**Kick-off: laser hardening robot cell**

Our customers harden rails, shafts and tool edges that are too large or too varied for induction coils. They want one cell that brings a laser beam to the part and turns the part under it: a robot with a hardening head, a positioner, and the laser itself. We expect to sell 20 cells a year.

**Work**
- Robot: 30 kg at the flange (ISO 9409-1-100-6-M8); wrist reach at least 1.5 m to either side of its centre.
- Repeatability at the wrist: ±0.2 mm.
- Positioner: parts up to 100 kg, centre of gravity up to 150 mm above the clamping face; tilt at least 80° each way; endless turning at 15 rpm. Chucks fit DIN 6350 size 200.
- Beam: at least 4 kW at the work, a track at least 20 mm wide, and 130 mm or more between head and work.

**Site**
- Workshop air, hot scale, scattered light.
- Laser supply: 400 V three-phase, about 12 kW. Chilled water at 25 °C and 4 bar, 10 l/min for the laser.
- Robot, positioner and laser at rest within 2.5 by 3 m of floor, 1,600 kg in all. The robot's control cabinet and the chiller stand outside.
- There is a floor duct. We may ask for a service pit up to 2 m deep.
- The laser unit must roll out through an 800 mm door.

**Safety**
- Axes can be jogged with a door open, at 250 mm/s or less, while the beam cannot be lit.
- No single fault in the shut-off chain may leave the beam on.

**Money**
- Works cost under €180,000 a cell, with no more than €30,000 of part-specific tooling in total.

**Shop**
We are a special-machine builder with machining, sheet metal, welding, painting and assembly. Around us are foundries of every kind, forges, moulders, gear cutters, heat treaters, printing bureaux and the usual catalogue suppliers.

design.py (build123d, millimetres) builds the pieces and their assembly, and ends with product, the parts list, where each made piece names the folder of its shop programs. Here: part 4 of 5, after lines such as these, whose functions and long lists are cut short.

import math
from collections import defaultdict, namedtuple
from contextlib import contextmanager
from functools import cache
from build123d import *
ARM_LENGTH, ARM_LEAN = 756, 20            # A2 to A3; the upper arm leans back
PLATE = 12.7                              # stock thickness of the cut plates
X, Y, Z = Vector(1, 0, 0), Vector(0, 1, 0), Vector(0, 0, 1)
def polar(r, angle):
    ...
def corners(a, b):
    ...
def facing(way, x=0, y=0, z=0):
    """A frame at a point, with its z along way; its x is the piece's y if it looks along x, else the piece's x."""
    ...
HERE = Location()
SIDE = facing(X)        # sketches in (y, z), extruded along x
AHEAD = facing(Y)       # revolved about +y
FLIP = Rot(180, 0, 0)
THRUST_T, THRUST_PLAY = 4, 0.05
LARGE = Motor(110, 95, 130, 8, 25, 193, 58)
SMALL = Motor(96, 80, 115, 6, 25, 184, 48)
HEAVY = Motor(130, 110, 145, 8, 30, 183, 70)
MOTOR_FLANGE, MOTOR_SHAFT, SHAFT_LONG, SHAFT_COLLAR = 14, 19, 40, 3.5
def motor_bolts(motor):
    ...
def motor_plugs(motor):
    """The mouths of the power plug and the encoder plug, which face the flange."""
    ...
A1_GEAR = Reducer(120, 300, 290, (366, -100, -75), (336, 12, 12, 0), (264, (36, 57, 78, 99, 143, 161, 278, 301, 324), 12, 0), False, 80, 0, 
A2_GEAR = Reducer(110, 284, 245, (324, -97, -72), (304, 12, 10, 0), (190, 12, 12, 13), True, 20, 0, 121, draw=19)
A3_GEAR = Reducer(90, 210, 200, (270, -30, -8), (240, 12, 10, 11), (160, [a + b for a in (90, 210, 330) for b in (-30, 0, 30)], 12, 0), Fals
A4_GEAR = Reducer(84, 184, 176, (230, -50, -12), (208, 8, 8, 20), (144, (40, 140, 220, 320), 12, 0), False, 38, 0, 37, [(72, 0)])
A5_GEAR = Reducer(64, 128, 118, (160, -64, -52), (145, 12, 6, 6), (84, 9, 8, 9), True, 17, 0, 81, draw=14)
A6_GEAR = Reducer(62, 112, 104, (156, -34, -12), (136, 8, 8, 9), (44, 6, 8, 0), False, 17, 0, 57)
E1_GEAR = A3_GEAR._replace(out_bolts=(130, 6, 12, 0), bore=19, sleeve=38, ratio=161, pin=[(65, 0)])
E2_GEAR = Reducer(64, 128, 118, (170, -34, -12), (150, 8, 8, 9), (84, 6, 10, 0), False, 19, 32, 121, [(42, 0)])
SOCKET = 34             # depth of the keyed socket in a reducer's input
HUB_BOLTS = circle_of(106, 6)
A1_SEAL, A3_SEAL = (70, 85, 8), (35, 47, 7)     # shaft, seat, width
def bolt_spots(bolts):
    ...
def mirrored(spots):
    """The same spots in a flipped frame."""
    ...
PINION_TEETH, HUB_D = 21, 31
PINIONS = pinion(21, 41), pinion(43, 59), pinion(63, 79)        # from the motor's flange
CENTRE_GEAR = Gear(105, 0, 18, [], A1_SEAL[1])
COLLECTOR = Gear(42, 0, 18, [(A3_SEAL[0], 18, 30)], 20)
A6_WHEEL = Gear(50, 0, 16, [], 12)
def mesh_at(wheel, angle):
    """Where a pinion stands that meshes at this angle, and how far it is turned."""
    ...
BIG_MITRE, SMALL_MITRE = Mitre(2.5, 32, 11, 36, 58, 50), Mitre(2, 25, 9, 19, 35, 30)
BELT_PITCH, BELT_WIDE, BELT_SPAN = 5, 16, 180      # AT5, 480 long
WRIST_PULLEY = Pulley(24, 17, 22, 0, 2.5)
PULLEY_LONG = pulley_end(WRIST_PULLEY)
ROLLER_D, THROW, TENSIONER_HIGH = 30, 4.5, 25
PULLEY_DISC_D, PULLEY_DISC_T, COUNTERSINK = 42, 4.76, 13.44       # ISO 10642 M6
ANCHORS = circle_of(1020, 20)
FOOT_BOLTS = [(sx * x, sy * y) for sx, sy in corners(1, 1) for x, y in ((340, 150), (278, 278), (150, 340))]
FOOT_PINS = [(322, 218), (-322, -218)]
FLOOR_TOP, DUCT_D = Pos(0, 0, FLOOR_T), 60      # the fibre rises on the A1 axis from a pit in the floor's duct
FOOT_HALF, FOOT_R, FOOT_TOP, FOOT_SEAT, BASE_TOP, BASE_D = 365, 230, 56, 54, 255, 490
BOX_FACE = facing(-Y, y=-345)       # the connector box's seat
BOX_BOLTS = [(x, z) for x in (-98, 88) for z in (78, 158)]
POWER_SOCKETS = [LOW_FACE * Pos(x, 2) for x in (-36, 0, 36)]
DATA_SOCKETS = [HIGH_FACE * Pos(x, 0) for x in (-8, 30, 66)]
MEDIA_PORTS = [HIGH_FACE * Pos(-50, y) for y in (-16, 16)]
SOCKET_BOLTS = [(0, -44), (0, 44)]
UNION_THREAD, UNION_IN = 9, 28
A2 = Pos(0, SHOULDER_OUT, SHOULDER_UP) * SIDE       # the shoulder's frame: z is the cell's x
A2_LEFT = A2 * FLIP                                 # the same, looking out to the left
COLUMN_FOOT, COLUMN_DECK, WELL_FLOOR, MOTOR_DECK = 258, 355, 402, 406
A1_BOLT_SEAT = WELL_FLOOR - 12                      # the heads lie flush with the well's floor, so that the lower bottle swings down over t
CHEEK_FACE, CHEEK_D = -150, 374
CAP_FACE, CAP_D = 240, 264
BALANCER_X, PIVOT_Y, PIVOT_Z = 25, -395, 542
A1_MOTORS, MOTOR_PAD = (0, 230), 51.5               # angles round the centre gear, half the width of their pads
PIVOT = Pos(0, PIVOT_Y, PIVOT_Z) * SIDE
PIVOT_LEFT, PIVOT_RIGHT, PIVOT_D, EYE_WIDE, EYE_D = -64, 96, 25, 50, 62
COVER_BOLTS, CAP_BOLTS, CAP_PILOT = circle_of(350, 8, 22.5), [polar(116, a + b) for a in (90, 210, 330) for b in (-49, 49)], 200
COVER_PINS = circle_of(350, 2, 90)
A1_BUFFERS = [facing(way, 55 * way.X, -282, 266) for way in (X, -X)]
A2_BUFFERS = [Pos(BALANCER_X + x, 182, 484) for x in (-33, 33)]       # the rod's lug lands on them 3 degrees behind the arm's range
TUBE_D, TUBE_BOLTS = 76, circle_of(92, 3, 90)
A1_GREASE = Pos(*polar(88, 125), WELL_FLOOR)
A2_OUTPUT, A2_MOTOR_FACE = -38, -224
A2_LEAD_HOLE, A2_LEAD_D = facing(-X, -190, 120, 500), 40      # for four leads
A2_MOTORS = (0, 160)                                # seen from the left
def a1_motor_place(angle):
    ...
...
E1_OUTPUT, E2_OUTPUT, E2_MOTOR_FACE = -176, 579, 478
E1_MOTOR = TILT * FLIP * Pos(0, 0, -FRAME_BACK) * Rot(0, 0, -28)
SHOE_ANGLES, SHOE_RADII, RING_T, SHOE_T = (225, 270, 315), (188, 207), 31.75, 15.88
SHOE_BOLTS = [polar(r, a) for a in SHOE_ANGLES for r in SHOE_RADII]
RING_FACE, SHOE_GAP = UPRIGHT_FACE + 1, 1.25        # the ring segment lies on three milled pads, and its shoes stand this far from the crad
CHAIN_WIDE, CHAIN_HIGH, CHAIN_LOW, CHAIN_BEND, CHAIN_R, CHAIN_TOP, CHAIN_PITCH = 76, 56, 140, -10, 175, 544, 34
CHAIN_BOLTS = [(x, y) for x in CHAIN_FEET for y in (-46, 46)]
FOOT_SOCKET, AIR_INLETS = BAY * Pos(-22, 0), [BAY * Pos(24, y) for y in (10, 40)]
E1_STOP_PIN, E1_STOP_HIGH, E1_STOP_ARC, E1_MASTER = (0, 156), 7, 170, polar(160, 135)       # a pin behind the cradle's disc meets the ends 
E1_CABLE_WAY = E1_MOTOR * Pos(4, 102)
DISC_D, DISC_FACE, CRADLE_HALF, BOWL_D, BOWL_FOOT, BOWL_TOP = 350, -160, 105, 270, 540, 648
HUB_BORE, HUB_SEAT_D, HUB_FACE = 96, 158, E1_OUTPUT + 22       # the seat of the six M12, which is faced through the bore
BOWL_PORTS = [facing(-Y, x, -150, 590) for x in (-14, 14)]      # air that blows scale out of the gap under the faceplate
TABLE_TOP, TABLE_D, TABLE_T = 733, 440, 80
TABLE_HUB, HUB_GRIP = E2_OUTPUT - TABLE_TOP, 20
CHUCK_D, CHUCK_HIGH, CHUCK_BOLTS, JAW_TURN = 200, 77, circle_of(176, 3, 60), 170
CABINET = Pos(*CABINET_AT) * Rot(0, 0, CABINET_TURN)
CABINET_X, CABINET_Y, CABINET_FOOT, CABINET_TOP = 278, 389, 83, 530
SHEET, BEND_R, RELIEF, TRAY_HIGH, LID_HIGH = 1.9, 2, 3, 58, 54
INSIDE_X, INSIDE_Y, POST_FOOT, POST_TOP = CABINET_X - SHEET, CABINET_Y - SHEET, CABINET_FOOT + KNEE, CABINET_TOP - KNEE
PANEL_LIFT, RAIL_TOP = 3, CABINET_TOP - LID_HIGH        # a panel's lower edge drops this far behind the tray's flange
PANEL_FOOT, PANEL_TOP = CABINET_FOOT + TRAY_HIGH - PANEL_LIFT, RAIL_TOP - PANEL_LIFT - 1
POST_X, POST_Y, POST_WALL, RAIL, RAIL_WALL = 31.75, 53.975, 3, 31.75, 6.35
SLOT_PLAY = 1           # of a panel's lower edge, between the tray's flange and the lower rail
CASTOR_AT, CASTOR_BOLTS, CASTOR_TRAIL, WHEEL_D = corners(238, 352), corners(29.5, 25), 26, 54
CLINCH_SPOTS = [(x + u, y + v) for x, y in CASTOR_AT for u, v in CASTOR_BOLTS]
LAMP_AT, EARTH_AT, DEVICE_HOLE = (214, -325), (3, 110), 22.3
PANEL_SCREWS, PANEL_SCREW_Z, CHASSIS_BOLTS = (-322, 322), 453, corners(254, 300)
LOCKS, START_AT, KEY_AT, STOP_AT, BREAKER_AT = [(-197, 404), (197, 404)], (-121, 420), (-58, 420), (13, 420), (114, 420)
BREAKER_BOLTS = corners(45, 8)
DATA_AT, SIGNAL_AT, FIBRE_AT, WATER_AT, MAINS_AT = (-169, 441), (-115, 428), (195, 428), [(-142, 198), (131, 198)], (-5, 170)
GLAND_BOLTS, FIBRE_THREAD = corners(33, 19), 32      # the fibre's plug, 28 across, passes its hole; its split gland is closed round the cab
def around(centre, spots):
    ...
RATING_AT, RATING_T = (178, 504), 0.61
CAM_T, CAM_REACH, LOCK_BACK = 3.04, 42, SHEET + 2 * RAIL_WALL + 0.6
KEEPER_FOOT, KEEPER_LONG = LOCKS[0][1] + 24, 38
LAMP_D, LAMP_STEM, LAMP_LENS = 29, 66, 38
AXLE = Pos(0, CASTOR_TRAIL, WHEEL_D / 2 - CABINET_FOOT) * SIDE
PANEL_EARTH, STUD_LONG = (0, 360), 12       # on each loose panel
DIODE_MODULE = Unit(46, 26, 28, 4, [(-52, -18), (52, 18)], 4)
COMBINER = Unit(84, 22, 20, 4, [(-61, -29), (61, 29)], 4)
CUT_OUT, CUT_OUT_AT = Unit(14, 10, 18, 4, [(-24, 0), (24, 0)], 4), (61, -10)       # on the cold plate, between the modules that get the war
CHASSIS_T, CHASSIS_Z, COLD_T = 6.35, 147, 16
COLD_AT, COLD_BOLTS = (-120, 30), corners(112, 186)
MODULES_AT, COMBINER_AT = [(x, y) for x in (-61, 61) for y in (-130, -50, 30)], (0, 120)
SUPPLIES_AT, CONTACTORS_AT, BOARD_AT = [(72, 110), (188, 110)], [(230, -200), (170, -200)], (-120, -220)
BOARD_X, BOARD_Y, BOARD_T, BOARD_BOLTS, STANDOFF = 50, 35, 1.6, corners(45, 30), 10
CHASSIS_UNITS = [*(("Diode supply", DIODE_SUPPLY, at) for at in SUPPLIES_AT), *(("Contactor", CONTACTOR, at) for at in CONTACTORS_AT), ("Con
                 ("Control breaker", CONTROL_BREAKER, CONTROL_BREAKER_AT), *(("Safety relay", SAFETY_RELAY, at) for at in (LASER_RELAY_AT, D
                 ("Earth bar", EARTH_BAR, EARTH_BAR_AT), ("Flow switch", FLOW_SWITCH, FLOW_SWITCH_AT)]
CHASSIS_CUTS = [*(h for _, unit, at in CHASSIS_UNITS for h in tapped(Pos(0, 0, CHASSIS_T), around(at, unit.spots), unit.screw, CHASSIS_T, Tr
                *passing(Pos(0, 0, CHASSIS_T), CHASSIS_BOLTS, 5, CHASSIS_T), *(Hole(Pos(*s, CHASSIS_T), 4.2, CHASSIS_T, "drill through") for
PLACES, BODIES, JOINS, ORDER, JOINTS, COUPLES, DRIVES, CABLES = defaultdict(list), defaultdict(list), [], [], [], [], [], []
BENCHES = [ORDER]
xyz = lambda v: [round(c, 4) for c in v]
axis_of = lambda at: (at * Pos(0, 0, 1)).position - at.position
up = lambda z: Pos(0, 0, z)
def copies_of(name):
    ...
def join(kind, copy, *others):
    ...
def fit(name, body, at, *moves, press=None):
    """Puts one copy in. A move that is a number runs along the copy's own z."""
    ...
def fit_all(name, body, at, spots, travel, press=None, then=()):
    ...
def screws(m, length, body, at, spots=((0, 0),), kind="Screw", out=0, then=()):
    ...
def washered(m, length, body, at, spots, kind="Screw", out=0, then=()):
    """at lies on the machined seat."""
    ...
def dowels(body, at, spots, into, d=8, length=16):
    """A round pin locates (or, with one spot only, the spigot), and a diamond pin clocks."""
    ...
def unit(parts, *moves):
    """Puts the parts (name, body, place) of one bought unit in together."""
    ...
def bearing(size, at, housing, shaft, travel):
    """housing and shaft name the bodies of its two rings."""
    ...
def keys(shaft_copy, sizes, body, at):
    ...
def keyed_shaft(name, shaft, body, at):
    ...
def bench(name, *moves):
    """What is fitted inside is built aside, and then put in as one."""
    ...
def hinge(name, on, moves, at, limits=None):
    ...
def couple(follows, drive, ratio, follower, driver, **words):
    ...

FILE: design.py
# range from the pose as drawn, degrees a second, rated N m, reducer
# A1, A2 and A3 have two motors each: their rating is both motors' torque times the ratio, less some 15% that the gears lose.
# The controller holds each motor to its joint's peak, and keeps the arm clear of the positioner and the head clear of the wrist.
# While the head's conduit is on, it also keeps A4 and A6 together within 180 degrees.
AXES = {"A1": ([-150, 150], 58, 2500, A1_GEAR), "A2": ([-127, 20], 50, 3000, A2_GEAR), "A3": ([-35, 220], 50, 1200, A3_GEAR), "A4": ([-350, 350], 60, 300, A4_GEAR),
        "A5": ([-118, 118], 60, 300, A5_GEAR), "A6": ([-350, 350], 72, 150, A6_GEAR), "E1": ([-90, 90], 50, 1000, E1_GEAR), "E2": (None, 100, 400, E2_GEAR)}
MOTORS = []             # axis, body, size, place


def reducer(axis, case, output, shaft, travel):
    """case, output and shaft: the body and the place of each of its parts."""
    gear, way = AXES[axis][3], axis_of(case[1]) * travel
    parts = [(f"{axis} reducer {part}", *where) for part, where in (("case", case), ("output", output), ("input", shaft))]
    if gear.pin:        # it is pressed in while the output can stand on an anvil
        with bench(f"{axis} reducer", way):
            copies = unit(parts)
            dowels(*output, gear.pin, copies[1], 12, 30)
    else:
        copies = unit(parts, way)
    couple(shaft[0], axis, gear.ratio, copies[2], copies[1], unit=True)
    return copies


def case_screws(gear, body, at, length, out=0):
    _, low, high = gear.flange
    _, _, m, sunk = gear.case_bolts
    screws(m, length, body, at * (up(low + sunk) * FLIP if gear.through else up(high - sunk)), bolt_spots(gear.case_bolts), out=out)

def motor(axis, size, body, at, rotor, spin, wheel=None, then=()):
    """A servo, screwed to its seat. spin is the place of its rotor; wheel names the pinion on it, and how far that reaches."""
    name = {LARGE: "Large motor", SMALL: "Small motor", HEAVY: "Tilt motor"}[size]
    MOTORS.append((axis, body, size, at))
    if wheel is None:
        parts = unit([(name, body, at), (f"{name} rotor", rotor, spin)], axis_of(at) * 100, *then)
    else:
        with bench(rotor, axis_of(at) * (wheel[1] + 18), *then, axis_of(at) * 200):
            parts = unit([(name, body, at), (f"{name} rotor", rotor, spin)])
            parts.append(fit(wheel[0], rotor, spin * FLIP, 45))
            fit("End washer", rotor, spin * FLIP * up(wheel[1]), 10)
            screws(6, 20 * round(wheel[1] / 20 - 1), rotor, spin * FLIP * up(wheel[1] + 3), kind="Thread-locked screw")
        hinge(rotor, body, rotor, at)
    screws(size.screw, size.screw_length, body, at * up(MOTOR_FLANGE), motor_bolts(size), **({"out": 220, "then": then} if then and wheel is None else {}))
    if not any(d["joint"] == axis for d in DRIVES):
        _, speed, rated, _ = AXES[axis]     # A1 to A3 are rated for their two motors, of which the first is named; A6's motor turns with A4 too
        DRIVES.append({"joint": axis, "by": parts[:2], "rated": rated, "peak": 2.5 * rated, "speed": speed, "brake": True, **({"with": {"A5": "A4", "A6": "A5"}[axis]} if axis in ("A5", "A6") else {})})
    return parts


def geared_motor(axis, size, body, seat, place, wheel, angle, pinion, wheel_copy, train, number="", sense=1, then=()):
    """seat: the frame about the wheel's axis in which the motor has its place."""
    rotor = f"{axis} rotor {number}".strip()
    spin = seat * Pos(place.position) * Rot(0, 0, mesh_at(wheel, angle)[1])
    couple(rotor, train, -sense * wheel.teeth / PINION_TEETH, motor(axis, size, body, seat * place, rotor, spin, (("Pinion", "Long pinion", "Longest pinion")[pinion], PINIONS[pinion].z1), then)[2], wheel_copy)


def build_base():
    plate = fit("Floor plate", "floor", HERE)
    fit_all("Anchor", "floor", FLOOR_TOP, ANCHORS, 40)
    dowels("floor", FLOOR_TOP, FOOT_PINS, plate, 12, 30)
    fit("Base", "floor", HERE, 40)
    washered(20, 55, "floor", up(FOOT_SEAT), FOOT_BOLTS, "Bolt")
    fit("Connector box", "floor", HERE, Z * 10, Y * -120)
    screws(6, 20, "floor", BOX_FACE * up(8), BOX_BOLTS)
    for at in POWER_SOCKETS + DATA_SOCKETS:
        fit("Connector", "floor", at, 20)
        screws(4, 12, "floor", at * up(4), SOCKET_BOLTS)
    for at in MEDIA_PORTS:
        fit("Hose union", "floor", at, UNION_IN + 2)
    deck = up(COLUMN_DECK)
    reducer("A1", ("floor", deck), ("column", deck), ("A1 input", deck), 40)
    case_screws(A1_GEAR, "floor", deck, 45)
    wheel = fit("Centre gear", "A1 input", deck * up(11), 20)
    screws(8, 25, "A1 input", deck * up(20), HUB_BOLTS)
    fit("A1 seal", "A1 input", deck * up(20), 12, press=wheel)
    fit("Column", "column", HERE, 160)
    fit("Grease plug", "column", A1_GREASE * up(-2), 12)
    screws(12, 55, "column", up(A1_BOLT_SEAT), bolt_spots(A1_GEAR.out_bolts))
    fit("Cable star", "column", up(STAR_FOOT), 110, press=fit("Cable tube", "column", up(MOTOR_DECK), 190))
    screws(5, 20, "column", up(MOTOR_DECK + 5), TUBE_BOLTS)
    hinge("A1", "floor", "column", deck, AXES["A1"][0])
    hinge("A1 input", "column", "A1 input", deck)
    for k, angle in enumerate(A1_MOTORS):
        geared_motor("A1", LARGE, "column", HERE, a1_motor_place(angle), CENTRE_GEAR, angle, 0, wheel, "A1 input", k + 1, then=[Vector(*polar(-14, angle))])
    for at in A1_BUFFERS + A2_BUFFERS:
        fit("Buffer", "column", at, 20)


def build_counterbalance():
    along = axis_of(BALANCER * AHEAD)
    with bench("counterbalance", Z * 300):
        cylinder, rod = unit([("Balancer cylinder", "cylinder", BALANCER), ("Balancer rod", "rod", BALANCER)])
        fit("Pivot bush", "cylinder", BALANCER * SIDE, 55, press=cylinder)
        fit("Rod bush", "rod", BALANCER * Pos(0, ROD_SPAN) * SIDE, 40, press=rod)
        for at in BOTTLES:
            fit("Accumulator", "cylinder", BALANCER * at, 25)
        fit("Bottle guard", "cylinder", BALANCER, along * -20, axis_of(BALANCER) * 90)
        screws(5, 10, "cylinder", BALANCER * up(MANIFOLD_TOP + GUARD.thick), STRAP_BOLTS)
    fit("Pivot pin", "column", PIVOT * up(PIVOT_LEFT), -170)
    fit("Pin cap", "column", PIVOT * up(PIVOT_RIGHT), 30)
    screws(8, 20, "column", PIVOT * up(PIVOT_RIGHT + 4), kind="Thread-locked screw")
    hinge("balancer swing", "column", "cylinder", BALANCER * SIDE, [-7, 15])
    JOINTS.append({"name": "balancer stroke", "type": "slide", "on": "cylinder", "moves": "rod", "at": xyz(BALANCER.position), "axis": xyz(along), "range": [-1, 302]})


def build_shoulder():
    cover, output = A2_LEFT * up(-CHEEK_FACE), A2 * up(A2_OUTPUT)
    with bench("upper arm", Vector(0, 300, 300)):
        arm = fit("Upper arm", "upper arm", UPPER_ARM)
        outer, inner = bearing("6020", A2 * up(SUPPORT_FROM), "upper arm", "column", 30)
        for at in ARM_BUFFERS:
            fit("Buffer", "upper arm", UPPER_ARM * at, 20)
        join("glue", fit("Slot guard", "upper arm", UPPER_ARM, Vector(0, *polar(120, sum(WINDOW_ANGLES) / 2 + ARM_LEAN))), arm)
    join("press", outer, arm)
    reducer("A2", ("column", output), ("upper arm", UPPER_ARM * SIDE * up(A2_OUTPUT)), ("A2 input", output), -130)
    case_screws(A2_GEAR, "column", output, 45)
    screws(12, 120, "upper arm", UPPER_ARM * SIDE * up(A2_OUTPUT - A2_GEAR.length + A2_GEAR.out_bolts[3]) * FLIP, bolt_spots(A2_GEAR.out_bolts))
    fit("Shoulder cap", "column", A2 * up(CAP_FACE), 80, press=inner)      # a push fit, so that the ring floats and only its balls place it
    screws(8, 25, "column", A2 * up(CAP_FACE + 9), CAP_BOLTS)
    shaft_at = A2_LEFT * up(A2_GEAR.length - A2_OUTPUT - SOCKET)
    with bench("shoulder input", X * -50):
        shaft = keyed_shaft("Shoulder shaft", SHOULDER_SHAFT, "A2 input", shaft_at)
        wheel = fit("Collecting gear", "A2 input", shaft_at * up(SHOULDER_LONG) * FLIP, -35, press=shaft)
    fit("End washer", "A2 input", shaft_at * up(SHOULDER_LONG), 10)
    screws(6, 90, "A2 input", shaft_at * up(SHOULDER_LONG + 3), kind="Thread-locked screw")
    dowels("column", cover, COVER_PINS, "Column-1")
    fit("Gear cover", "column", cover, 50)
    screws(8, 20, "column", cover * up(COVER_T - 8), COVER_BOLTS)
    fit_all("Grease plug", "column", cover * up(FIELD_T - PLUG_SUNK), COVER_PLUGS, 12)
    pin, lift = UPPER_ARM * LUG * up(BALANCER_X + ROD_PIN_LONG / 2) * FLIP, Vector(0, -200, 300)
    fit("Rod pin", "upper arm", pin, -92, lift)
    fit("End washer", "upper arm", pin * up(ROD_PIN_LONG), 4, lift)
    screws(6, 20, "upper arm", pin * up(ROD_PIN_LONG + 3), then=[lift], kind="Thread-locked screw")
    hinge("A2", "column", "upper arm", A2, AXES["A2"][0])
    hinge("A2 input", "column", "A2 input", A2)
    for k, angle in enumerate(A2_MOTORS):
        geared_motor("A2", LARGE, "column", cover, a2_motor_place(angle), COLLECTOR, angle, 1, wheel, "A2 input", k + 1, -1)


def build_forearm():
    side, roll, pad = FOREARM * SIDE, FOREARM * ROLL, FOREARM * PAD
    elbow, turned = UPPER_ARM * ARM_HEAD, FOREARM * SIDE * Rot(0, 0, PAD_TILT)
    with bench("forearm", X * -80):
        forearm = fit("Forearm", "forearm", FOREARM)
        dowels("forearm", pad, PAD_PINS, forearm)
        dowels("forearm", FOREARM * BACK, BACK_PINS, forearm)
        outer, inner = bearing("61910", roll * up(A4_WHEEL_AT + 20), "forearm", "A4 input", -110)
        screws(5, 10, "forearm", roll * FLIP * up(-WEB_FACE - WEB_SUNK), WEB_KEEPERS, "Button screw", out=110)
        with bench("roll input", Y * -560):     # a tube through the forearm's open front backs the inner ring
            shaft = keyed_shaft("A4 shaft", A4_SHAFT, "A4 input", roll)
            wheel = fit("A4 wheel", "A4 input", roll * up(A4_WHEEL_AT), -40, press=shaft)
        join("press", outer, forearm)
        join("press", inner, wheel)
        reducer("A3", ("forearm", side * up(A3_OUTPUT)), ("upper arm", elbow * up(A3_OUTPUT)), ("A3 input", turned * up(A3_OUTPUT)), 70)
        case_screws(A3_GEAR, "forearm", side * up(A3_OUTPUT), 30)
        fit("A3 seal", "forearm", pad * up(-PAD_BOSS - A3_SEAL[2]), 50, press=forearm)
        for at in A3_BUFFERS:
            fit("Buffer", "forearm", FOREARM * at, 20)
    screws(12, 60, "upper arm", elbow * up(POCKET_FLOOR - 5), bolt_spots(A3_GEAR.out_bolts))
    fit_all("Cap plug", "upper arm", elbow * up(PAD_TOP), bolt_spots(A3_GEAR.out_bolts), 10, "Upper arm-1")
    with bench("elbow input", X * -300):
        shaft = keyed_shaft("Elbow shaft", ELBOW_SHAFT, "A3 input", turned)
        wheel = fit("Collecting gear", "A3 input", turned * up(ELBOW_GEAR_AT), -50, press=shaft)
        join("press", bearing("6804", pad, "forearm", "A3 input", 12)[1], shaft)
    fit("Elbow motor plate", "forearm", pad, 30)      # it slides over the outer ring; the shaft floats between it and the reducer's sleeve
    screws(6, 16, "forearm", pad * up(PLATE - 6.5), PAD_BOLTS)
    fit_all("Grease plug", "forearm", pad * up(PLATE), ELBOW_GREASE, 12)
    hinge("A3", "upper arm", "forearm", side, AXES["A3"][0])
    hinge("A3 input", "forearm", "A3 input", side)
    for k, angle in enumerate(A3_MOTORS):
        geared_motor("A3", SMALL, "forearm", pad, a3_motor_place(angle), COLLECTOR, angle, 0, wheel, "A3 input", k + 1, -1)
    reducer("A4", *((body, roll * up(A4_OUTPUT)) for body in ("forearm", "fork", "A4 input")), 100)
    case_screws(A4_GEAR, "forearm", roll * up(A4_OUTPUT), 35)
    hinge("A4", "forearm", "fork", roll, AXES["A4"][0])
    hinge("A4 input", "forearm", "A4 input", roll)


def cross_shaft(name, shaft, body, housing, housing_body, at):
    """A shaft between two bearings, which comes in from the cheek's outer face."""
    with bench(body, axis_of(at) * 100):
        copy = fit(name, body, at)
        for z, travel in ((INNER_BEARING, -60), (FORK_OUT - 10, 35)):
            outer, inner = bearing("6003", at * up(z), housing_body, body, travel)
            join("press", inner, copy)
            join("press", outer, housing)
        if shaft is A5_CROSS_SHAFT:
            fit("Cross shim", body, at * up(BIG_MITRE.back), -30)
        keys(copy, shaft.keys, body, at)
    return copy


def build_wrist():
    roll, back, cross = FOREARM * ROLL, FOREARM * BACK, WRIST * Pos(0, -BELT_SPAN)
    left, right, ahead, half_tooth, half_turn = SIDE * FLIP, SIDE, AHEAD, Rot(0, 0, 180 / BIG_MITRE.teeth), Rot(0, 0, 180)
    # The tube gets its wheel on the bench and comes in from behind; an anvil stands on its rear end while the front parts are pressed on.
    # The core gets its mitre on the bench and comes in from the front, as the mitre's seat is larger than the needle bearings.
    with bench("A5 tube", Y * -640):
        a5_shaft = fit("A5 shaft", "A5 tube", roll)
        fit("Needle bearing", "A5 tube", roll * up(NEEDLES_AT[0]), -15, press=a5_shaft)
        fit("Needle bearing", "A5 tube", roll * up(NEEDLES_AT[1]), 15, press=a5_shaft)
        join("press", bearing("6005", roll * up(A4_WHEEL_AT), "A4 input", "A5 tube", -40)[1], a5_shaft)
        fit("Tube shim", "A5 tube", roll * up(A4_WHEEL_AT - TUBE_SHIM), -30)
        keys(a5_shaft, A5_SHAFT.keys[:1], "A5 tube", roll)
        a5_wheel = fit("A5 wheel", "A5 tube", roll * up(A5_END), -30, press=a5_shaft)
    join("press", bearing("6805", roll * up(FRONT_SHOULDER), "fork", "A5 tube", 80)[1], a5_shaft)
    fit("Bearing spacer", "A5 tube", roll * up(SLEEVE_AT), 70, press=a5_shaft)
    with bench("shaft bearing", Y * 80):
        plate = fit("Bearing plate", "fork", roll * up(A4_OUTPUT))
        outer, inner = bearing("6005", roll * up(FRONT_BEARING_AT), "fork", "A5 tube", 20)
    join("press", plate, outer)
    join("press", inner, a5_shaft)
    fit("Tube shim", "A5 tube", roll * up(FRONT_SHIM_AT), 45)
    keys(a5_shaft, A5_SHAFT.keys[1:], "A5 tube", roll)
    a5_drive = fit("Large mitre", "A5 tube", cross * ahead * FLIP, -30, press=a5_shaft)
    with bench("A6 core", Y * 660):
        a6_shaft = fit("A6 shaft", "A6 core", roll)
        fit("Thrust bearing", "A6 core", roll * up(A5_NOSE + THRUST_PLAY), 25)
        keys(a6_shaft, A6_SHAFT.keys[1:], "A6 core", roll)
        a6_drive = fit("Small mitre", "A6 core", cross * ahead * FLIP, -25, press=a6_shaft)
    fit("Thrust bearing", "A6 core", roll * up(A6_END + A6_WHEEL.z1), -30)
    keys(a6_shaft, A6_SHAFT.keys[:1], "A6 core", roll)
    a6_wheel = fit("A6 wheel", "A6 core", roll * up(A6_END), -30, press=a6_shaft)
    fit("Core washer", "A6 core", roll * up(A6_END) * FLIP, 10)
    screws(4, 10, "A6 core", roll * up(A6_END - 2) * FLIP)
    with bench("fork", Y * 160):
        fork = fit("Wrist fork", "fork", WRIST)
        fit("Grease plug", "fork", WRIST * FORK_GREASE * up(-2), 12)
        a5_cross = cross_shaft("A5 cross shaft", A5_CROSS_SHAFT, "A5 cross", fork, "fork", cross * left * half_tooth)
        a5_mitre = fit("Large cross mitre", "A5 cross", cross * left * half_tooth, X * 42, Y * -160, press=a5_cross)
        a6_cross = cross_shaft("A6 cross shaft", A6_CROSS_SHAFT, "A6 cross", fork, "fork", cross * right)
        a6_mitre = fit("Small mitre", "A6 cross", cross * right, X * -27, Y * -160, press=a6_cross)
        for at in (left, right):
            screws(4, 8, "fork", cross * at * up(FORK_OUT), KEEPER_BOLTS, "Button screw")
    washered(12, 50, "fork", roll * up(A4_OUTPUT + FORK_FLANGE), bolt_spots(A4_GEAR.out_bolts), out=400)      # 90 N m, 45 kN each
    fit_all("Access plug", "fork", WRIST * facing(Y, y=FORK_ROOT), bolt_spots(A4_GEAR.out_bolts), 10, fork)
    fit("Wrist motor plate", "forearm", back, 30)
    screws(6, 16, "forearm", back * up(PLATE - 6.5), BACK_BOLTS)
    fit("Grease plug", "forearm", back * Pos(*WRIST_GREASE, PLATE), 12)
    for axis, pinion, wheel, train in (("A4", 2, "A4 wheel-1", "A4 input"), ("A5", 1, a5_wheel, "A5 tube"), ("A6", 0, a6_wheel, "A6 core")):
        geared_motor(axis, SMALL, "forearm", back, wrist_motor_place(axis), WRIST_WHEELS[axis], WRIST_MOTORS[axis][0], pinion, wheel, train, sense=-1)

    nose, bend = WRIST * ahead, WRIST * right * up(A5_OUTPUT)
    with bench("swing housing", Y * 260):
        housing = fit("Swing housing", "swing", WRIST)
        fit("Grease plug", "swing", WRIST * SWING_GREASE * up(-7), 16)
        with bench("flange input", Y * 140):
            a6_input = fit("A6 input shaft", "A6 input", nose)
            outer, inner = bearing("6003", nose * up(54), "swing", "A6 input", -50)
            keys(a6_input, A6_INPUT_SHAFT.keys, "A6 input", nose)
        join("press", inner, a6_input)
        join("press", outer, housing)
        a6_last = fit("Small mitre", "A6 input", nose, Y * -27, X * 120, press=a6_input)
        reducer("A6", *((body, nose * up(A6_OUTPUT)) for body in ("swing", "flange", "A6 input")), 50)
        case_screws(A6_GEAR, "swing", nose * up(A6_OUTPUT), 25)
        with bench("tool flange", Y * 20):
            dowels("flange", TOOL, FLANGE_PIN, fit("Tool flange", "flange", TOOL), length=24)
        screws(8, 20, "flange", TOOL * up(-14.5), bolt_spots(A6_GEAR.out_bolts))
    with bench("trunnion", X * 110):        # an anvil backs the swing housing through the left cheek, which is still open
        trunnion = fit("Trunnion", "fork", WRIST * right)
        outer, support = bearing("61910", WRIST * right * up(SWING_SIDE - 12), "swing", "fork", -25)
        a6_idler = cross_shaft("A6 cross shaft", A6_CROSS_SHAFT, "A6 idler", trunnion, "fork", WRIST * right * half_turn)
        a6_turn = fit("Small mitre", "A6 idler", WRIST * right * half_turn, -25, press=a6_idler)
        screws(4, 8, "fork", WRIST * RIGHT, KEEPER_BOLTS, "Button screw")
    join("press", trunnion, support)
    join("press", outer, housing)
    screws(5, 20, "fork", WRIST * RIGHT * up(-5.5), TRUNNION_BOLTS)
    reducer("A5", ("fork", bend), ("swing", bend), ("A5 input", bend), -80)
    case_screws(A5_GEAR, "fork", bend, 20)
    screws(8, 70, "swing", bend * up(A5_GEAR.out_bolts[3] - A5_GEAR.length) * FLIP, bolt_spots(A5_GEAR.out_bolts))      # 23 N m, 18.5 kN each at most
    with bench("bend input", X * -50):
        a5_input = keyed_shaft("A5 input shaft", A5_INPUT_SHAFT, "A5 input", WRIST * left)
        a5_pulley = fit("Pulley", "A5 input", WRIST * LEFT, 25, press=a5_input)
    for face, name, bolts, pair in ((LEFT, "Left", LEFT_BOLTS, (("A5 cross", a5_cross), ("A5 input", a5_input))), (RIGHT, "Right", RIGHT_BOLTS, (("A6 cross", a6_cross), ("A6 idler", a6_idler)))):
        spots = WRIST * face * Pos(-BELT_SPAN, 0) * (half_tooth if face is LEFT else HERE), WRIST * face * (HERE if face is LEFT else half_turn)
        pulleys = [a5_pulley if shaft == a5_input else fit("Pulley", body, at, 25) for (body, shaft), at in zip(pair, spots)]
        belt = fit("Belt", "fork", WRIST * face * Pos(-BELT_SPAN, 0, WRIST_PULLEY.rim + 1.25), 20)
        for (body, _), at in zip(pair, spots):
            fit("Pulley disc", body, at * up(PULLEY_LONG), 10)
            screws(6, 70 if body == "A5 input" else 20, body, at * up(PULLEY_LONG + PULLEY_DISC_T), kind="Thread-locked countersunk screw")
            hinge(body, "swing" if body == "A6 idler" else "fork", body, at)      # the idler runs in the trunnion; its angle is counted from the swing housing, as its mitres see it
        COUPLES.append({"follows": pair[0][0], "drive": pair[1][0], "between": pulleys, "belt": belt})
        fit("Belt tensioner", "fork", WRIST * face * Pos(*TENSIONER_AT), 25)
        screws(6, 35, "fork", WRIST * face * up(TENSIONER_HIGH), [TENSIONER_AT], "Thread-locked screw")
        fit(f"{name} belt cover", "fork", WRIST * face, 40)
        screws(5, 20, "fork", WRIST * face * up(COVER_SEAT), bolts)
    hinge("A5", "fork", "swing", WRIST * right, AXES["A5"][0])
    hinge("A6", "swing", "flange", nose, AXES["A6"][0])
    hinge("A6 input", "swing", "A6 input", nose)
    hinge("A5 tube", "fork", "A5 tube", roll)
    hinge("A6 core", "fork", "A6 core", roll)
    couple("A6 idler", "A6 input", -1, a6_turn, a6_last)
    couple("A5 tube", "A5 cross", 1, a5_drive, a5_mitre)
    couple("A6 core", "A6 cross", 1, a6_drive, a6_mitre)

def build_head():
    fit("Index block", "flange", TOOL * INDEX_SEAT, 10)
    screws(4, 10, "flange", TOOL * INDEX_SEAT * up(INDEX_T - 4))
    fit("Head adapter", "flange", TOOL, 30)
    fit("Head bracket", "flange", TOOL * up(ADAPTER_T), 20)
    screws(8, 20, "flange", TOOL * up(ADAPTER_T + PLATE - 8.5), FLANGE_BOLTS)
    top, low = OPTICS * up(BRACKET_HIGH), OPTICS * up(-BRACKET_HIGH) * Rot(0, 180, 0)
    with bench("barrel", Y * 140):      # it stands on its top while the optics go in
        barrel, z = fit("Head barrel", "flange", OPTICS), STACK_TOP
        for name, high in (("Collimating lens", LENS_RIM), ("Lens spacer", SPACER_LONG), ("Homogeniser", ARRAY_T), ("Lens spacer", SPACER_LONG), ("Focusing lens", LENS_RIM)):
            z -= high
            fit(name, "flange", OPTICS * (up(z + high) * FLIP if name == "Collimating lens" else up(z)), Z * (BARREL_FOOT - z - high - 15))
            if name == "Homogeniser":
                screws(4, 12, "flange", OPTICS * ARRAY_KEY * up(-KEY_SUNK), out=26)
        fit("O-ring", "flange", OPTICS * up(STACK_FOOT - SQUEEZED / 2), -16)
        fit("Lens retainer", "flange", OPTICS * up(BARREL_FOOT), -10)
        screws(4, 12, "flange", OPTICS * facing(-Z, z=BARREL_FOOT - RETAINER_T), RETAINER_BOLTS)
        dowels("flange", OPTICS * BARREL_BACK, BARREL_PINS, barrel, length=24)
        clamps = [fit("Head clamp", "flange", low, 30), fit("Head clamp", "flange", top, 130)]
    for at in (top, low):
        screws(6, 16, "flange", at * up(PLATE - 6.5), BRACKET_BOLTS)
        screws(5, 30, "flange", at * JAW)
        screws(4, 10, "flange", at * EARS, EAR_BOLTS)
    join("clamp", barrel, *clamps)
    fit("Head body", "flange", OPTICS, -20)
    screws(5, 60, "flange", OPTICS * facing(-Z, z=BODY_FOOT + 30), BODY_BOLTS)
    screws(3, 8, "flange", OPTICS * facing(-Z, z=BODY_FOOT), RIM_BOLTS)
    with bench("nozzle", Z * -20):
        fit("Nozzle", "flange", OPTICS)
        fit("O-ring", "flange", OPTICS * up(BODY_FOOT - GLASS_T - SQUEEZED / 2), 10)
        fit("Cover glass", "flange", OPTICS * up(BODY_FOOT - GLASS_T), 10)
    screws(4, 30, "flange", OPTICS * facing(-Z, z=-173), NOZZLE_BOLTS)
    with bench("receiver", Z * 75):
        receiver = fit("Fibre receiver", "flange", OPTICS * up(BARREL_TOP))
        for name, _, z in JACKET_SEALS[::-1]:
            fit(name, "flange", OPTICS * up(z), -45)
            BENCHES[-1][-1]["in_place"] = "opened"      # stretched over the receiver
    screws(4, 10, "flange", OPTICS * up(BARREL_TOP + 3), RECEIVER_BOLTS)
    fit("Conduit grip", "flange", OPTICS * up(BARREL_TOP + 8 - GRIP_LONG), 20, press=receiver)
    for at in (*(port * Rot(0, 0, 180) for port in (*WATER_PORTS, RETURN_PORT)), JACKET_PORT):
        fit("Elbow fitting", "flange", OPTICS * at, 12)


def clamp_place(seat):
    return seat * Rot(90, 0, 0) * up(-CLAMP_T / 2)


def ring_place(seat, ring, lean=(0, 0)):
    return clamp_place(seat) * Pos(*ring[:2], CLAMP_T / 2) * Rot(*lean, 0)


ELBOW_LEAN, FOREARM_LEAN = (25, -2), (-7, 23)       # of the balls, with the arm as drawn


def build_dress():
    fit("Grommet 40x40", "column", A2_LEAD_HOLE * up(-26), 42, press="Column-1")
    for at in A3_LEAD_HOLES:
        fit("Grommet 32x16", "forearm", FOREARM * at * up(-8), 18, press="Forearm-1")
    for spot, d in LEAD_HOLES:
        fit(f"Grommet {d}x16", "forearm", FOREARM * BACK * Pos(*spot), 18, press="Wrist motor plate-1")
    fit("Junction box", "forearm", FOREARM * JUNCTION, Z * 5, X * (SOCKET_OUT / 2), Z * 110)
    screws(4, 40, "forearm", FOREARM * JUNCTION * up(JUNCTION_HIGH), JUNCTION_BOLTS, out=80)
    fit("Forearm hatch", "forearm", FOREARM, Z * 20)
    for at in HATCH_BOLTS:
        screws(5, 10, "forearm", FOREARM * at * up(HATCH_T), kind="Button screw")
    for name, body, seat, bolts, rings, lean in (("Arm clamp", "upper arm", UPPER_ARM * CLAMP_SEAT, CLAMP_BOLTS, ARM_CLAMP_RINGS, None),
                                                 ("Elbow clamp", "forearm", FOREARM * ELBOW_SEAT, ELBOW_BOLTS, ELBOW_CLAMP_RINGS, ELBOW_LEAN),
                                                 ("Forearm clamp", "forearm", FOREARM * RING_SEAT, RING_BOLTS, FOREARM_CLAMP_RINGS, FOREARM_LEAN)):
        clamp = fit(name, body, clamp_place(seat), axis_of(seat) * 20)
        screws(8, 30, body, seat * up(CLAMP_FOOT), bolts)
        for ring in rings:
            at = ring_place(seat, ring)
            if ring[2] == GRIP_D:
                fit("Conduit grip", body, at * up(-GRIP_LONG / 2), 20, press=clamp)
            else:       # the ball is drawn fast in its socket
                join("snap", unit([("Ball grip socket", body, at), ("Ball grip", body, ring_place(seat, ring, lean))], axis_of(at) * 34)[0], clamp)
    fit_all("Conduit protector", "upper arm", HERE, PROTECTORS, 60)      # they ride on the conduits


def build_positioner():
    tilt, turn, chuck = POSITIONER * TILT * up(E1_OUTPUT), POSITIONER * up(E2_OUTPUT), POSITIONER * up(TABLE_TOP) * Rot(0, 0, JAW_TURN)
    with bench("positioner", Y * 100):
        fit("Positioner frame", "floor", POSITIONER)
        fit("Foot socket", "floor", POSITIONER * FOOT_SOCKET, 20)
        screws(4, 12, "floor", POSITIONER * FOOT_SOCKET * up(4), SOCKET_BOLTS)
        for at in AIR_INLETS:
            fit("Hose union", "floor", POSITIONER * at, UNION_IN + 2)
    reducer("E1", ("floor", tilt), ("cradle", tilt), ("E1 input", tilt), 140)
    case_screws(E1_GEAR, "floor", tilt, 30)
    motor("E1", HEAVY, "floor", POSITIONER * E1_MOTOR, "E1 input", POSITIONER * TILT * FLIP * up(-FRAME_BACK))
    fit("Grommet 32x16", "floor", POSITIONER * E1_CABLE_WAY * up(-14), 18, press="Positioner frame-1")
    with bench("cradle", X * 40):
        fit("Dowel 12x28", "cradle", POSITIONER * TILT * Pos(*E1_STOP_PIN, DISC_FACE) * FLIP, 30, press=fit("Cradle", "cradle", POSITIONER))
    washered(12, 45, "cradle", POSITIONER * TILT * up(HUB_FACE), bolt_spots(E1_GEAR.out_bolts), then=[Z * -220, X * 400])      # 120 N m, 60 kN each
    face = POSITIONER * TILT * up(RING_FACE)
    fit("Ring segment", "floor", face, 50)
    for angle in SHOE_ANGLES:
        fit("Guide shoe", "floor", face * Rot(0, 0, angle) * up(RING_T), 20)
    screws(8, 55, "floor", face * up(RING_T + SHOE_T - 8.5), SHOE_BOLTS)
    reducer("E2", ("cradle", turn), ("faceplate", turn * Rot(0, 0, JAW_TURN)), ("E2 input", turn), 180)
    case_screws(E2_GEAR, "cradle", turn, 25, 130)
    under = POSITIONER * facing(-Z, z=E2_MOTOR_FACE)
    motor("E2", LARGE, "cradle", under * Rot(0, 0, -90), "E2 input", under, then=[X * 300])
    fit("Faceplate", "faceplate", chuck, 90)
    washered(10, 40, "faceplate", chuck * up(TABLE_HUB + HUB_GRIP), bolt_spots(E2_GEAR.out_bolts), out=190)      # 70 N m, 42 kN each
    unit([("Chuck", "faceplate", chuck), *(("Chuck jaw", "faceplate", chuck * Rot(0, 0, a)) for a in (0, 120, 240))], Z * 20)      # its scroll slides the jaws
    screws(10, 80, "faceplate", chuck * up(CHUCK_HIGH - 12), CHUCK_BOLTS, out=100)
    for at in BOWL_PORTS:
        fit("Hose fitting", "cradle", POSITIONER * at, 12)
    fit("Drag chain", "floor", POSITIONER, X * 60)
    screws(6, 20, "floor", POSITIONER * up(CHAIN_LOW - CHAIN_HIGH / 2 + 1), CHAIN_BOLTS, kind="Thread-locked screw")
    hinge("E1", "floor", "cradle", tilt, AXES["E1"][0])
    hinge("E1 input", "floor", "E1 input", tilt)
    hinge("E2", "cradle", "faceplate", turn)
    hinge("E2 input", "cradle", "E2 input", turn)


FRONT_PANEL, REAR_PANEL = (CABINET * Rot(0, 0, turn) * facing(-Y, y=SHEET - INSIDE_Y) for turn in (0, 180))
SIDE_PANELS = [CABINET * Rot(0, 0, turn) * facing(-Y, y=SHEET - INSIDE_X) for turn in (90, 270)]
CHASSIS = CABINET * up(CHASSIS_Z)
INDOORS = axis_of(CABINET * SIDE) * -620        # out through the open side


def panel_device(names, at, *then, nut="Panel nut"):
    """A device goes in from outside, and its nut from inside. at lies on the outer face."""
    copies = unit([(name, "floor", at * up(z)) for name, z in names], axis_of(at) * 45)
    fit(nut, "floor", at * up(-SHEET) * FLIP, 45, *then)
    return copies


def through_screws(length, at, spots, grip, *then):
    screws(5, length, "floor", at, spots, "Button screw", then=then)
    fit_all("Nut M5", "floor", at * up(-grip) * FLIP, mirrored(spots), length)


def loose_panel(name, at):
    """Its lower edge drops into the slot behind the tray's flange."""
    with bench(f"{name.lower()} {len(PLACES[name]) + 1}", Z * (PANEL_LIFT + 0.5), axis_of(at) * 60):
        stud = at * Pos(*PANEL_EARTH) * FLIP
        join("weld", fit(name, "floor", at), fit("Earth stud", "floor", stud, 15))
        fit("Nut M5", "floor", stud * up(1), STUD_LONG)


def screwed_unit(name, box, at, length):
    fit(name, "floor", at, 20)
    screws(box.screw, length, "floor", at * up(box.foot), box.spots)


def build_cabinet():
    floor, lid_at = CABINET * up(CABINET_FOOT), CABINET * up(CABINET_TOP) * FLIP
    with bench("cabinet", Z * 100):
        tray = fit("Cabinet tray", "floor", floor)
        fit_all("Clinch nut", "floor", floor * up(SHEET), CLINCH_SPOTS, 10, tray)
        posts = fit_all("Cabinet post", "floor", CABINET * up(POST_FOOT), corners(INSIDE_X - POST_X / 2, INSIDE_Y - POST_Y / 2), 70)
        join("weld", tray, *posts)
        join("weld", fit("Front rail", "floor", CABINET * Pos(0, -INSIDE_Y, PANEL_FOOT) * Rot(-90, 0, 0), Z * 450), *posts[2:])      # the sill
        for name, turn, out, ends in (("Side rail", 90, INSIDE_X, (0, 3)), ("Side rail", 270, INSIDE_X, (1, 2)), ("Front rail", 0, INSIDE_Y, (2, 3))):
            for z in (PANEL_FOOT + RAIL if name == "Front rail" else CHASSIS_Z, RAIL_TOP):
                join("weld", fit(name, "floor", CABINET * Rot(0, 0, turn) * Pos(0, SHEET - out + SLOT_PLAY * (z < RAIL_TOP), z) * Rot(-90, 0, 0), Z * (CABINET_TOP + 40 - z)), *(posts[k] for k in ends))
        for x, _ in LOCKS:
            join("weld", fit("Lock keeper", "floor", FRONT_PANEL * Pos(x, KEEPER_FOOT, -2 * RAIL_WALL), -40, Z * 150), copies_of("Front rail")[-1])
        wall = fit("Rear panel", "floor", REAR_PANEL, Z * 460)
        lid = fit("Cabinet lid", "floor", lid_at, Z * 70)
        join("weld", lid, *posts)
        join("weld", wall, tray, lid)
        for x, y in CASTOR_AT:
            at = floor * Pos(x, y) * Rot(0, 0, 0 if y > 0 else 180)
            unit([("Castor", "floor", at), *(("Castor wheel", "floor", at * AXLE * side) for side in (HERE, FLIP))], Z * -20)      # unbraked, it swivels and rolls
            screws(5, 10, "floor", at * up(-3) * FLIP, CASTOR_BOLTS, "Button screw", then=[axis_of(at * AHEAD) * 140])
    rear, front = REAR_PANEL * up(SHEET), FRONT_PANEL * up(SHEET)
    for name, spot, *way in (("Data socket", DATA_AT, axis_of(rear) * -100, Z * -100, INDOORS), ("Signal socket", SIGNAL_AT), *(("Water coupling", s) for s in WATER_AT)):
        panel_device([(name, 0)], rear * Pos(*spot), *way)      # the data socket's nut passes under the top rails
    panel_device([("Fibre gland", 0)], rear * Pos(*FIBRE_AT), axis_of(rear) * -100, Z * -100, INDOORS, nut="Fibre gland nut")
    fit("Gland plate", "floor", rear * Pos(*MAINS_AT), 20)
    through_screws(12, rear * Pos(*MAINS_AT, SHEET), GLAND_BOLTS, 2 * SHEET)
    panel_device([("Gland", 0)], rear * Pos(*MAINS_AT, SHEET))
    through_screws(20, REAR_PANEL * FLIP, [(-EARTH_AT[0], -EARTH_AT[1])], 2 * SHEET, axis_of(REAR_PANEL) * -200, Z * 160, INDOORS)      # earth stud
    panel_device([("Lamp stem", 0), ("Green lamp", LAMP_STEM), ("Red lamp", LAMP_STEM + LAMP_LENS), ("Lamp cap", LAMP_STEM + 2 * LAMP_LENS)], CABINET * Pos(*LAMP_AT, CABINET_TOP), Z * -100, axis_of(FRONT_PANEL) * 200)
    join("glue", fit("Rating plate", "floor", front * Pos(*RATING_AT, SHEET), 10), lid)
    with bench("laser", Z * 8, INDOORS):
        chassis, top = fit("Chassis", "floor", CHASSIS), CHASSIS * up(CHASSIS_T)
        fit_all("Standoff", "floor", CHASSIS, around(BOARD_AT, BOARD_BOLTS), -12, chassis)
        cold = top * Pos(*COLD_AT)
        fit("Cold plate", "floor", cold, 20)
        screws(5, 25, "floor", cold * up(COLD_T), COLD_BOLTS)
        for spot in MODULES_AT:
            screwed_unit("Diode module", DIODE_MODULE, cold * Pos(*spot, COLD_T), 12)
        screwed_unit("Fibre combiner", COMBINER, cold * Pos(*COMBINER_AT, COLD_T), 12)
        screwed_unit("Thermal cut-out", CUT_OUT, cold * Pos(*CUT_OUT_AT, COLD_T), 12)
        for name, box, spot in CHASSIS_UNITS:
            screwed_unit(name, box, top * Pos(*spot), 10)
        fit("Interlock board", "floor", CHASSIS * Pos(*BOARD_AT, STANDOFF), 20)
        screws(3, 8, "floor", CHASSIS * Pos(*BOARD_AT, STANDOFF + BOARD_T), BOARD_BOLTS)
    screws(5, 12, "floor", CHASSIS * up(CHASSIS_T), CHASSIS_BOLTS, out=200, then=[INDOORS])
    loose_panel("Front panel", FRONT_PANEL)
    for names, spot in (([("Start button", 0)], START_AT), ([("Key switch", 0)], KEY_AT), ([("Stop button", 0), ("Stop mushroom", 0)], STOP_AT)):
        panel_device(names, front * Pos(*spot))
    fit("Breaker", "floor", front * Pos(*BREAKER_AT), -40)
    screws(4, 8, "floor", front * Pos(*BREAKER_AT), BREAKER_BOLTS, "Button screw")
    for spot in LOCKS:
        at = front * Pos(*spot)
        panel_device([("Panel lock", 0)], at)       # the key turns its cam a quarter turn
        fit("Lock cam", "floor", at * up(-LOCK_BACK - CAM_T), -3, Z * -50, -90, INDOORS)
        fit("Washer M4", "floor", at * up(-LOCK_BACK - CAM_T) * FLIP, 10)
        screws(4, 8, "floor", at * up(-LOCK_BACK - CAM_T - 1) * FLIP, kind="Button screw")
    for at in SIDE_PANELS:
        loose_panel("Side panel", at)
        screws(5, 10, "floor", at * up(SHEET), [(x, PANEL_SCREW_Z) for x in PANEL_SCREWS], "Button screw")


def build_cell():
    for stage in (build_base, build_counterbalance, build_shoulder, build_forearm, build_wrist, build_head, build_dress, build_positioner, build_cabinet, wire_arm, wire_positioner, wire_cabinet):
        stage()


# ================================================================ cables and hoses
POWER, SIGNAL, TRUNK_CABLE, HOSE, CONTROL, MAINS = (9, "black rubber"), (6, "black rubber"), (14, "black rubber"), (8, "#c8c8c8 plastic"), (4, "grey plastic"), (12, "black rubber")
CONDUIT, WATER, FIBRE, EARTH = (CONDUIT_D, "#151515 plastic"), (12, "blue rubber"), (3, "yellow plastic"), (4, "green plastic")
ARMOURED_FIBRE, AIR, FEED = (9, "yellow plastic"), (8, "black rubber"), (8, "black rubber")


def cable(kind, *legs):
    """A leg is a body, a frame, and points in that frame."""
    stops = [(body, (at * Pos(*p)).position) for body, at, *points in legs for p in points]
    chords = [b - a for (_, a), (_, b) in zip(stops, stops[1:])]
    ways = [chords[0], *(a / a.length ** 2 + b / b.length ** 2 for a, b in zip(chords, chords[1:])), chords[-1]]
    CABLES.append({"d": kind[0], "finish": kind[1], "through": [[body, xyz(p), xyz(way.normalized())] for (body, p), way in zip(stops, ways)]})


def into_plug(axis, number, k):
    """The last leg of a motor's power lead (k = 0) or encoder lead (k = 1)."""
    _, body, size, at = [m for m in MOTORS if m[0] == axis][number]
    x, y, z = motor_plugs(size)[k]
    return body, at, (x, y, z - 8 - 14 * k), (x, y, z)


COIL = [(-109, -50, 118), (-118, 39, 121), (-73, 130, 84), (37, 136, 64), (105, 52, 92), (86, -42, 128), (9, -24, 184)]      # the harness's slack for A1 lies in the hollow base


def through_the_star(lane):
    return "column", HERE, *((*lane, z) for z in (STAR_FOOT - 5, STAR_FOOT + STAR_HIGH + 3, MOTOR_DECK - 12))


def coiled(lane):
    """Once round the base and up the cable tube: 1 m for A1's 150 degrees."""
    u, v = lane
    return "floor", HERE, *((x * (1 - u / 150), y * (1 - u / 150), z - v) for x, y, z in COIL[:-1]), (COIL[-1][0] + u, COIL[-1][1] + v, COIL[-1][2]), (u, v, 250)


def up_the_column(socket, y, lane):
    """From a socket or a union of the connector box, through the base and the hollow A1 reducer."""
    u, v = lane
    deep, x = UNION_IN if socket in MEDIA_PORTS else 8, socket.position.X
    over = [(x + 17, -413, 220), (-11, -406, 204), (3, -394, 149)] if socket in MEDIA_PORTS else [(x, -443, 227), (x / 2, -405, 131)] if socket.position.Z > 200 else []
    return ("floor", socket, (0, y, -deep), (0, y, -deep - 8)), ("floor", HERE, *over, (1.5 * u, -340, 118 - v), (1.2 * u - 20, -240, 118 - v)), coiled(lane), through_the_star(lane)


def round_the_shoulder(shift=(0, 0, 0)):
    """Through the slot in the upper arm's foot, and round A2 in a bow that is the slack for its whole range."""
    return "upper arm", UPPER_ARM * Pos(*shift), (136, -68, -39), (122, -9, -22), (100, 48, 20), (80, 81, 92), (78, 81, 170), (97, 56, 238), (139, 22, 289)


def in_grommet(body, at, spot, z0, z1):
    return body, at, (*spot, z0), (*spot, z1)


PAIR, FOUR = [(0, -3.4), (0, 4.6)], [[(-5, 0), (0, 6.6)], [(5, 0), (0, -6.6)]]      # where a motor's power lead and encoder lead lie in a grommet


def wire_arm():
    wire_column()
    wire_conduits()
    wire_forearm()
    outlet = lambda at: ("flange", OPTICS * at, (0, ELBOW_LONG + 10, ELBOW_OUT), (0, ELBOW_LONG, ELBOW_OUT))
    first, second = (port * Rot(0, 0, 180) for port in WATER_PORTS)
    cable(HOSE, ("flange", OPTICS, (14, 4, BARREL_TOP + 26), (44, 14, 190), (60, 30, 130), (52, 68, 30)), outlet(first))
    cable(HOSE, ("flange", OPTICS, (-8, 10, BARREL_TOP + 26), (-27, 40, 201)), outlet(RETURN_PORT * Rot(0, 0, 180)))
    cable(HOSE, ("flange", OPTICS * JACKET_PORT, (0, ELBOW_LONG, ELBOW_OUT), (0, ELBOW_LONG + 10, ELBOW_OUT)), ("flange", OPTICS, (1, 92, 50), (-21, 90, -50)), outlet(second))


def wire_column():
    leads = {  # for each motor's two plugs: the lane, the way across the well (beside the counterbalance's manifold, which dips over the tube), and the way outside it
        ("A1", 0): ((11, [(42, 11, 433), (89, 60, 439)], []), (10, [(60, 11, 435), (77, 76, 467), (121, 96, 486), (142, 74, 509)], [])),
        ("A1", 1): ((9, [(-13, -30, 453), (-20, 52, 488), (-91, 48, 435)], []), (8, [(-30, -23, 447), (-50, -28, 497)], [])),
        ("A2", 0): ((5, [(-44, 43, 455), (-125, 82, 492)], [(-275, 168, 509), (-241, 320, 529)]), (4, [(-21, 63, 457), (-88, 84, 492)], [(-264, 181, 481), (-249, 348, 555)])),
        ("A2", 1): ((7, [(-34, 23, 454), (-114, 119, 488)], [(-239, 177, 517), (-253, 236, 530)]), (6, [(-46, 33, 439), (-125, 114, 507)], [(-248, 189, 535), (-298, 279, 519)]))}
    for n, ((axis, number), pair) in enumerate(leads.items()):
        for k, (kind, sockets, (lane, inside, outside)) in enumerate(zip((POWER, SIGNAL), (POWER_SOCKETS, DATA_SOCKETS), pair)):
            wall = [in_grommet("column", A2_LEAD_HOLE, FOUR[number][k], -24, 12), ("column", HERE, *outside)] if outside else []
            cable(kind, *up_the_column(sockets[n // 2], 24 * (n % 2) - 12, LANES[lane]), ("column", HERE, *inside), *wall, into_plug(axis, number, k))
    for kind, socket, lane, rise, shift, way, side in (
            (POWER, DATA_SOCKETS[2], 0, [(39, 18, 454), (87, 63, 504)], (12, -9, 6), 1, -9), (HOSE, MEDIA_PORTS[0], 1, [(34, 38, 452), (81, 76, 496)], (11, 2, -2), 0, -11),
            (HOSE, MEDIA_PORTS[1], 2, [(26, 40, 453), (66, 73, 500)], (-10, 2, -2), 0, 11), (TRUNK_CABLE, POWER_SOCKETS[2], 3, [(15, 34, 454), (58, 63, 510)], (-9, -13, 6), 1, 7)):
        cable(kind, *up_the_column(socket, 0, LANES[lane]), ("column", HERE, *rise), round_the_shoulder(shift), ("upper arm", UPPER_ARM * CONDUIT_WAYS[way], (0, side, -50), (0, side, 20)))
    # The fibre bears R 100 at rest, R 150 in motion and 90 degrees of twist a metre. It stands straight on the A1 axis, free to turn from 1.5 m down in the pit to the conduit.
    # It keeps R 150 round A2, and is drawn out through the star's middle and the floor with no coil in its way
    cable(ARMOURED_FIBRE, ("floor", HERE, (0, 0, 6), (0, 0, 190)), ("column", HERE, (0, 0, STAR_FOOT + STAR_HIGH), (10, 8, 396), (45, 33, 463), (70, 59, 494)), round_the_shoulder(),
          ("upper arm", UPPER_ARM * CONDUIT_WAYS[0], (0, 0, -50), (0, 0, 20)))

def wire_conduits():
    """The leads, hoses and fibre run on unbroken inside the conduits, and the two hoses leave the outer one just above the head"""
    def through(body, seat, ring, sense, lean=(0, 0)):
        return body, ring_place(seat, ring, lean), (0, 0, -12 * sense), (0, 0, 12 * sense)

    arm, elbow, forearm = (("upper arm", UPPER_ARM * CLAMP_SEAT), ("forearm", FOREARM * ELBOW_SEAT), ("forearm", FOREARM * RING_SEAT))
    arch = [(-22, 277, 1553), (-131, 292, 1560), (-197, 375, 1584), (-192, 481, 1616), (-146, 576, 1652), (-86, 662, 1694), (-30, 754, 1727)]
    cable(CONDUIT, ("upper arm", UPPER_ARM * CONDUIT_WAYS[0], (0, 0, -50), (0, 0, 10)), ("upper arm", HERE, (372, 167, 1036)), through(*arm, ARM_CLAMP_RINGS[1], -1),
          ("upper arm", HERE, (423, 74, 1256), PROTECTORS[0], (380, 180, 1436)), through(*elbow, ELBOW_CLAMP_RINGS[1], 1, ELBOW_LEAN), ("forearm", HERE, (252, 357, 1467), (175, 354, 1496)),
          through(*forearm, FOREARM_CLAMP_RINGS[1], -1, FOREARM_LEAN), ("forearm", HERE, *arch), ("flange", OPTICS, (0, -130, 353), (3, -35, 293), (0, 0, BARREL_TOP + 10), (0, 0, BARREL_TOP - 10)))
    cable(CONDUIT, ("upper arm", UPPER_ARM * CONDUIT_WAYS[1], (0, 0, -50), (0, 0, 10)), through(*arm, ARM_CLAMP_RINGS[0], -1), ("upper arm", HERE, PROTECTORS[1], (368, 110, 1375)),
          through(*elbow, ELBOW_CLAMP_RINGS[0], 1), ("forearm", HERE, (232, 348, 1420)), through(*forearm, FOREARM_CLAMP_RINGS[0], -1), ("forearm", HERE, (-15, 247, 1540)), ("forearm", FOREARM * CABLE_WAY, (0, 0, 6), (0, 0, -16)))


def wire_forearm():
    """Everything lies on the shelf. Each motor's leads are plugged at both ends."""
    out_of = lambda at: ("forearm", FOREARM * JUNCTION * at, (0, 0, SOCKET_OUT), (0, 0, SOCKET_OUT + 8))
    bends = [(-36, 115, 80), (-57, 156, 96)], [(-11, 114, 82), (-49, 172, 93)]
    for kind, gland, spot, bend in zip((TRUNK_CABLE, POWER), JUNCTION_GLANDS, ((-3, -6), (5, 7)), bends):
        cable(kind, out_of(gland), ("forearm", FOREARM, *bend), ("forearm", FOREARM * CABLE_WAY, (*spot, -10), (*spot, 6)))
    ways = {  # for each motor's two plugs: the way inside the forearm, and outside it
        ("A3", 0): (([(-75, 39, 88)], [(-146, 51, 112)]), ([], [(-161, 69, 115)])),
        ("A3", 1): (([(-66, -7, 83)], [(-151, -26, 107)]), ([(-77, -9, 91)], [(-160, -40, 119)])),
        ("A4", 0): (([(-76, -109, 110)], [(-100, -204, 98), (-102, -204, 96), (-123, -214, 84)]), ([(-61, -95, 121)], [(-85, -226, 109)])),
        ("A5", 0): (([(-25, -70, 97), (-40, -80, 108)], [(-49, -204, 133)]), ([(-55, -91, 115)], [(-35, -214, 128)])),
        ("A6", 0): (([(39, -66, 91), (71, -85, 90), (88, -125, 47)], [(92, -183, 24)]), ([(69, -75, 99), (91, -124, 68)], [(81, -225, 22)]))}
    for (axis, number), pair in ways.items():
        for k, (kind, (inside, outside)) in enumerate(zip((POWER, SIGNAL), pair)):
            if axis == "A3":
                wall = in_grommet("forearm", FOREARM * A3_LEAD_HOLES[1 - number], PAIR[k], -6, 8)
            else:
                wall = in_grommet("forearm", FOREARM * BACK * Pos(*LEAD_HOLES[axis == "A6"][0]), PAIR[k] if axis == "A6" else FOUR[axis == "A5"][k], 0, 14)
            cable(kind, out_of(JUNCTION_SOCKETS[axis, number][k]), ("forearm", FOREARM, *inside), wall, ("forearm", FOREARM, *outside), into_plug(axis, number, k))


def wire_positioner():
    socket = lambda y: ("floor", POSITIONER * FOOT_SOCKET, (0, y, -8), (0, y, -24))
    for k, (kind, inside, outside) in enumerate(((POWER, [(-265, 67, 238), (-263, 33, 316)], (-341, 37, 337)), (SIGNAL, [(-262, 100, 264), (-271, 81, 338)], (-349, 79, 355)))):
        cable(kind, socket(-12 - 12 * k), ("floor", POSITIONER, *inside), in_grommet("floor", POSITIONER * E1_CABLE_WAY, PAIR[k][::-1], -13, 1), ("floor", POSITIONER, outside), into_plug("E1", 0, k))

    def chain(start, y, out=12):
        """Along the chain's outer wall, clear of the cradle's lug."""
        r = CHAIN_R + out
        bend = [(CHAIN_BEND + x, y, CHAIN_LOW + CHAIN_R + z) for x, z in (polar(r, a) for a in (-90, -60, -30, 0))]
        return start, ("floor", POSITIONER, (-262, y + 50, CHAIN_LOW), (-222, y, CHAIN_LOW - out), (-190, y, CHAIN_LOW - out), *bend, (CHAIN_BEND + r, y, CHAIN_TOP))
    loops = [(149, 150, 568), (123, 136, 450), (110, 61, 430)], [(136, 165, 560), (110, 165, 450), (80, 80, 392)]      # 500 of lead, for a span of 240 at most: the plugs lie near the tilt axis
    for k, kind in enumerate((POWER, SIGNAL)):
        cable(kind, *chain(socket(24 - 12 * k), 22 - 14 * k), ("floor", POSITIONER, (192 - 8 * k, 50 - 10 * k, 600)), ("cradle", POSITIONER, *loops[k]), into_plug("E2", 0, k))
    # 600 of each hose is free. Round the cradle to the fittings, which look down at 90 degrees of tilt, it needs 555 at most, so its loop hangs wide
    loops = [(190, -170, 586), (130, -300, 560), (10, -310, 575)], [(204, -170, 595), (149, -299, 573), (36, -303, 585)]
    for k, (inlet, port) in enumerate(zip(AIR_INLETS, BOWL_PORTS)):
        cable(AIR, *chain(("floor", POSITIONER * inlet, (0, 0, -UNION_IN), (0, 0, -UNION_IN - 12)), -22 + 14 * k), ("floor", POSITIONER, (190 + 8 * k, -50 + 8 * k, 592 + 8 * k)),
              ("cradle", POSITIONER, *loops[k]), ("cradle", POSITIONER * port, (0, 0, 44), (0, 0, 26)))
